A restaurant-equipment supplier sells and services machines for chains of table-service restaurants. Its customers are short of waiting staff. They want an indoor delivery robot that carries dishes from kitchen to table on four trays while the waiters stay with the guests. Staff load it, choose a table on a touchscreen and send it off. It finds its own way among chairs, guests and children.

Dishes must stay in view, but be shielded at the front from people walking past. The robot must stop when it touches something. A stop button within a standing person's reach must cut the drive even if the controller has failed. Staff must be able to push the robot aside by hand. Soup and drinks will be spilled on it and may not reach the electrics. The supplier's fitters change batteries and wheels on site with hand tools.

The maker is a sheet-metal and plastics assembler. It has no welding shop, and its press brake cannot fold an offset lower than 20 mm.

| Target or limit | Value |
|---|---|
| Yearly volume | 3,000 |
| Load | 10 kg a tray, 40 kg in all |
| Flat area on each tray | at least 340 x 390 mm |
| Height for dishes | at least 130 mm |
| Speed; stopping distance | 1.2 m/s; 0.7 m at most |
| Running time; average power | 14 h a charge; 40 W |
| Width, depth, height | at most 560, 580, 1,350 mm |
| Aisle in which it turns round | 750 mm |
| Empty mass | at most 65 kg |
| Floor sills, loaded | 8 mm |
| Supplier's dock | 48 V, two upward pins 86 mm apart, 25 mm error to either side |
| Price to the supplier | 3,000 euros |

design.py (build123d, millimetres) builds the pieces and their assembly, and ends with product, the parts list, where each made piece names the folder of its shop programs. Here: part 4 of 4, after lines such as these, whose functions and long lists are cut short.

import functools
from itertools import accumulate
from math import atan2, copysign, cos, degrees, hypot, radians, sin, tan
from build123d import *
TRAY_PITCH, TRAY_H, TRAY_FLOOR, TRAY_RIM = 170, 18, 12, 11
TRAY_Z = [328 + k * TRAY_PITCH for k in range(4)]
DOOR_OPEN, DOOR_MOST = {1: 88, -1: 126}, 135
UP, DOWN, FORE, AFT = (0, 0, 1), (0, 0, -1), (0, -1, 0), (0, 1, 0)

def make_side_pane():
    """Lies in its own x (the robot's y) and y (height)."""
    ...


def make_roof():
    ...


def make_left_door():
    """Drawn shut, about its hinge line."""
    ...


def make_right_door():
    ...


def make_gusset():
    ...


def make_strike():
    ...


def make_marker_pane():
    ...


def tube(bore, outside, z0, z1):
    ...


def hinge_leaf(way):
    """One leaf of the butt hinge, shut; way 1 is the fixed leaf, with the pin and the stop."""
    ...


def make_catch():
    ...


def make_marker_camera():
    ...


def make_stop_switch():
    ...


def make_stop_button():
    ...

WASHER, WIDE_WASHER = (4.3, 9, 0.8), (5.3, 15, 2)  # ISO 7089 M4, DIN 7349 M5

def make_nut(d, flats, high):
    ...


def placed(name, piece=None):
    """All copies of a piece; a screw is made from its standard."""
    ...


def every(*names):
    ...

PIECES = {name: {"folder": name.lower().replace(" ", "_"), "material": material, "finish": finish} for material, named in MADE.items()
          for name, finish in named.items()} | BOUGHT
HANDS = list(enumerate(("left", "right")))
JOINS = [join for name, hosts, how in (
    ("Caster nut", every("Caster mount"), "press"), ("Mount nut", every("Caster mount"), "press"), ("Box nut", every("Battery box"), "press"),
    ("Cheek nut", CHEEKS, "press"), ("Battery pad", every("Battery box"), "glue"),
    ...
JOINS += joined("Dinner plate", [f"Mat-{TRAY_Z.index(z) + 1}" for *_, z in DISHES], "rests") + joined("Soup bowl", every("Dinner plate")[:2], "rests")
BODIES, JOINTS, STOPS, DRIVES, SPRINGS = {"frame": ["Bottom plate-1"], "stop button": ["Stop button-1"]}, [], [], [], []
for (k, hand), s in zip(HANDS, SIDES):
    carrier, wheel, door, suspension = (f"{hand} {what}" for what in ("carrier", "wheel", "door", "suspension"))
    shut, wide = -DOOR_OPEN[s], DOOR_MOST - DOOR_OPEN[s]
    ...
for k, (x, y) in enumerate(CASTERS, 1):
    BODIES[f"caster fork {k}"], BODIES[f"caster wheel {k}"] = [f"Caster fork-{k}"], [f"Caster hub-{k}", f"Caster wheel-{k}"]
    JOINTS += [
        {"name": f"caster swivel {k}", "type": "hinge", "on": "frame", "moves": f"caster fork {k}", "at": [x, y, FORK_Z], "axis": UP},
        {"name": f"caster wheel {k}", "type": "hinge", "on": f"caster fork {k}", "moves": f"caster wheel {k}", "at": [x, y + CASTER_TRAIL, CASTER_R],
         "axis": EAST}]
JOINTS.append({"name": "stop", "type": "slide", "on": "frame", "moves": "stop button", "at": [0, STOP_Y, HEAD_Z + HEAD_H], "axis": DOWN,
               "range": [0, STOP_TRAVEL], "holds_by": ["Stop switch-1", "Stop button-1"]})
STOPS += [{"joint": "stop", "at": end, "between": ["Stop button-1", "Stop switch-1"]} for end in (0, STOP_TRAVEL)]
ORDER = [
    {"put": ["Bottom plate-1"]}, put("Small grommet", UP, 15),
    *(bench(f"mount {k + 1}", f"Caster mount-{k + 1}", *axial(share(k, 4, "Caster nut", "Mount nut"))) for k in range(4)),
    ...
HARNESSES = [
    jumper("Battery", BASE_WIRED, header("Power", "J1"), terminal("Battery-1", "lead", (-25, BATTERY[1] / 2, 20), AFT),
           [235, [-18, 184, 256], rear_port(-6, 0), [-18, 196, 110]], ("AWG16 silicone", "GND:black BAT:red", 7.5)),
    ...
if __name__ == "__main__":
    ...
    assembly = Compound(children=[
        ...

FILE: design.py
        *placed("Stop switch", make_stop_switch()),  # Stop switch
        *placed("Stop button", make_stop_button()),  # Stop button
        *placed("Stop nut", make_nut(22, 27, 3)),  # Stop nut
        *placed("Marker camera", make_marker_camera()),  # Marker camera
        *placed("Marker pane", make_marker_pane()),  # Marker pane
        *placed("Side pane", make_side_pane()),  # Side pane
        *placed("Nylon washer", tube(*WASHER[:2], 0, WASHER[2])),  # Nylon washer
        *placed("Roof", make_roof()),  # Roof
        *placed("Catch", make_catch()),  # Catch
        *placed("Left door", make_left_door()),  # Left door
        *placed("Right door", make_right_door()),  # Right door
        *placed("Gusset", make_gusset()),  # Gusset
        *placed("Strike", make_strike()),  # Strike
        *placed("Hinge frame leaf", hinge_leaf(1)),  # Hinge frame leaf
        *placed("Hinge door leaf", hinge_leaf(-1)),  # Hinge door leaf
        *placed("Pane washer", tube(*WASHER[:2], 0, WASHER[2])),  # Pane washer
        *placed("Door washer", tube(*WASHER[:2], 0, WASHER[2])),  # Door washer
        *placed("Lower post screw"),  # Lower post screw
        *placed("Upper post screw"),  # Upper post screw
        *placed("Lower rod screw"),  # Lower rod screw
        *placed("Upper rod screw"),  # Upper rod screw
        *placed("Bushing screw"),  # Bushing screw
        *placed("Clamp screw"),  # Clamp screw
        *placed("Mount screw"),  # Mount screw
        *placed("Caster screw"),  # Caster screw
        *placed("Box screw"),  # Box screw
        *placed("Axle cover screw"),  # Axle cover screw
        *placed("Pocket screw"),  # Pocket screw
        *placed("Block screw"),  # Block screw
        *placed("Contact screw"),  # Contact screw
        *placed("Angle screw"),  # Angle screw
        *placed("Rail screw"),  # Rail screw
        *placed("Skirt screw"),  # Skirt screw
        *placed("Lidar screw"),  # Lidar screw
        *placed("Unit screw"),  # Unit screw
        *placed("Camera screw"),  # Camera screw
        *placed("Base board screw"),  # Base board screw
        *placed("Brace screw"),  # Brace screw
        *placed("Cheek bolt"),  # Cheek bolt
        *placed("Bracket bolt"),  # Bracket bolt
        *placed("Deck screw"),  # Deck screw
        *placed("Rear cover screw"),  # Rear cover screw
        *placed("Hatch screw"),  # Hatch screw
        *placed("Speaker screw"),  # Speaker screw
        *placed("Panel screw"),  # Panel screw
        *placed("Pane screw"),  # Pane screw
        *placed("Tail screw"),  # Tail screw
        *placed("Panel foot screw"),  # Panel foot screw
        *placed("Low tray screw"),  # Low tray screw
        *placed("Tray screw"),  # Tray screw
        *placed("Head board screw"),  # Head board screw
        *placed("Cradle screw"),  # Cradle screw
        *placed("Screen screw"),  # Screen screw
        *placed("Cap screw"),  # Cap screw
        *placed("Marker screw"),  # Marker screw
        *placed("Hood screw"),  # Hood screw
        *placed("Chin screw"),  # Chin screw
        *placed("Catch screw"),  # Catch screw
        *placed("Strike screw"),  # Strike screw
        *placed("Pane hinge screw"),  # Pane hinge screw
        *placed("Door hinge screw"),  # Door hinge screw
    ])
    product = {
        "name": "Restaurant serving robot with dish cover",
        "yearly": 3000,
        "pieces": PIECES,
        "bodies": BODIES,
        "joins": JOINS,
        "joints": JOINTS,
        "stops": STOPS,
        "springs": SPRINGS,
        "drives": DRIVES,
        "rolls": {"along": FORE, "wheels": [[f"{hand} wheel", f"Tyre-{k + 1}"] for k, hand in HANDS] + [[f"caster wheel {k}", f"Caster wheel-{k}"]
                for k in range(1, 5)]},
        "tools": [{"on": f"Tray-{k}", "at": [0, 0, z + TRAY_FLOOR], "payload_kg": 10} for k, z in enumerate(TRAY_Z, 1)],
        "carries": [{"on": [tray], "newtons": 100} for tray in every("Tray")],
        "harnesses": HARNESSES,
        "order": ORDER,
        "show": [
            {"move": {"left door": -DOOR_OPEN[1], "right door": -DOOR_OPEN[-1]}, "seconds": 1.3},
            {"move": {"roll": 450}, "seconds": 1.2},
            {"move": {"roll": 550, "left suspension": 8, "right suspension": 8}, "seconds": 0.3},
            {"move": {"roll": 900, "left suspension": 0, "right suspension": 0}, "seconds": 1},
            {"move": {"roll": 700, **{f"caster swivel {k}": 180 for k in range(1, 5)}}, "seconds": 1},
            {"move": {"left door": 0, "right door": 0}, "seconds": 1.3}],
        "spec": {"grams": 59000, "size": [None, None, 1215], "volts": 48, "watts": 40,
                 "run_hours": 14},
    }
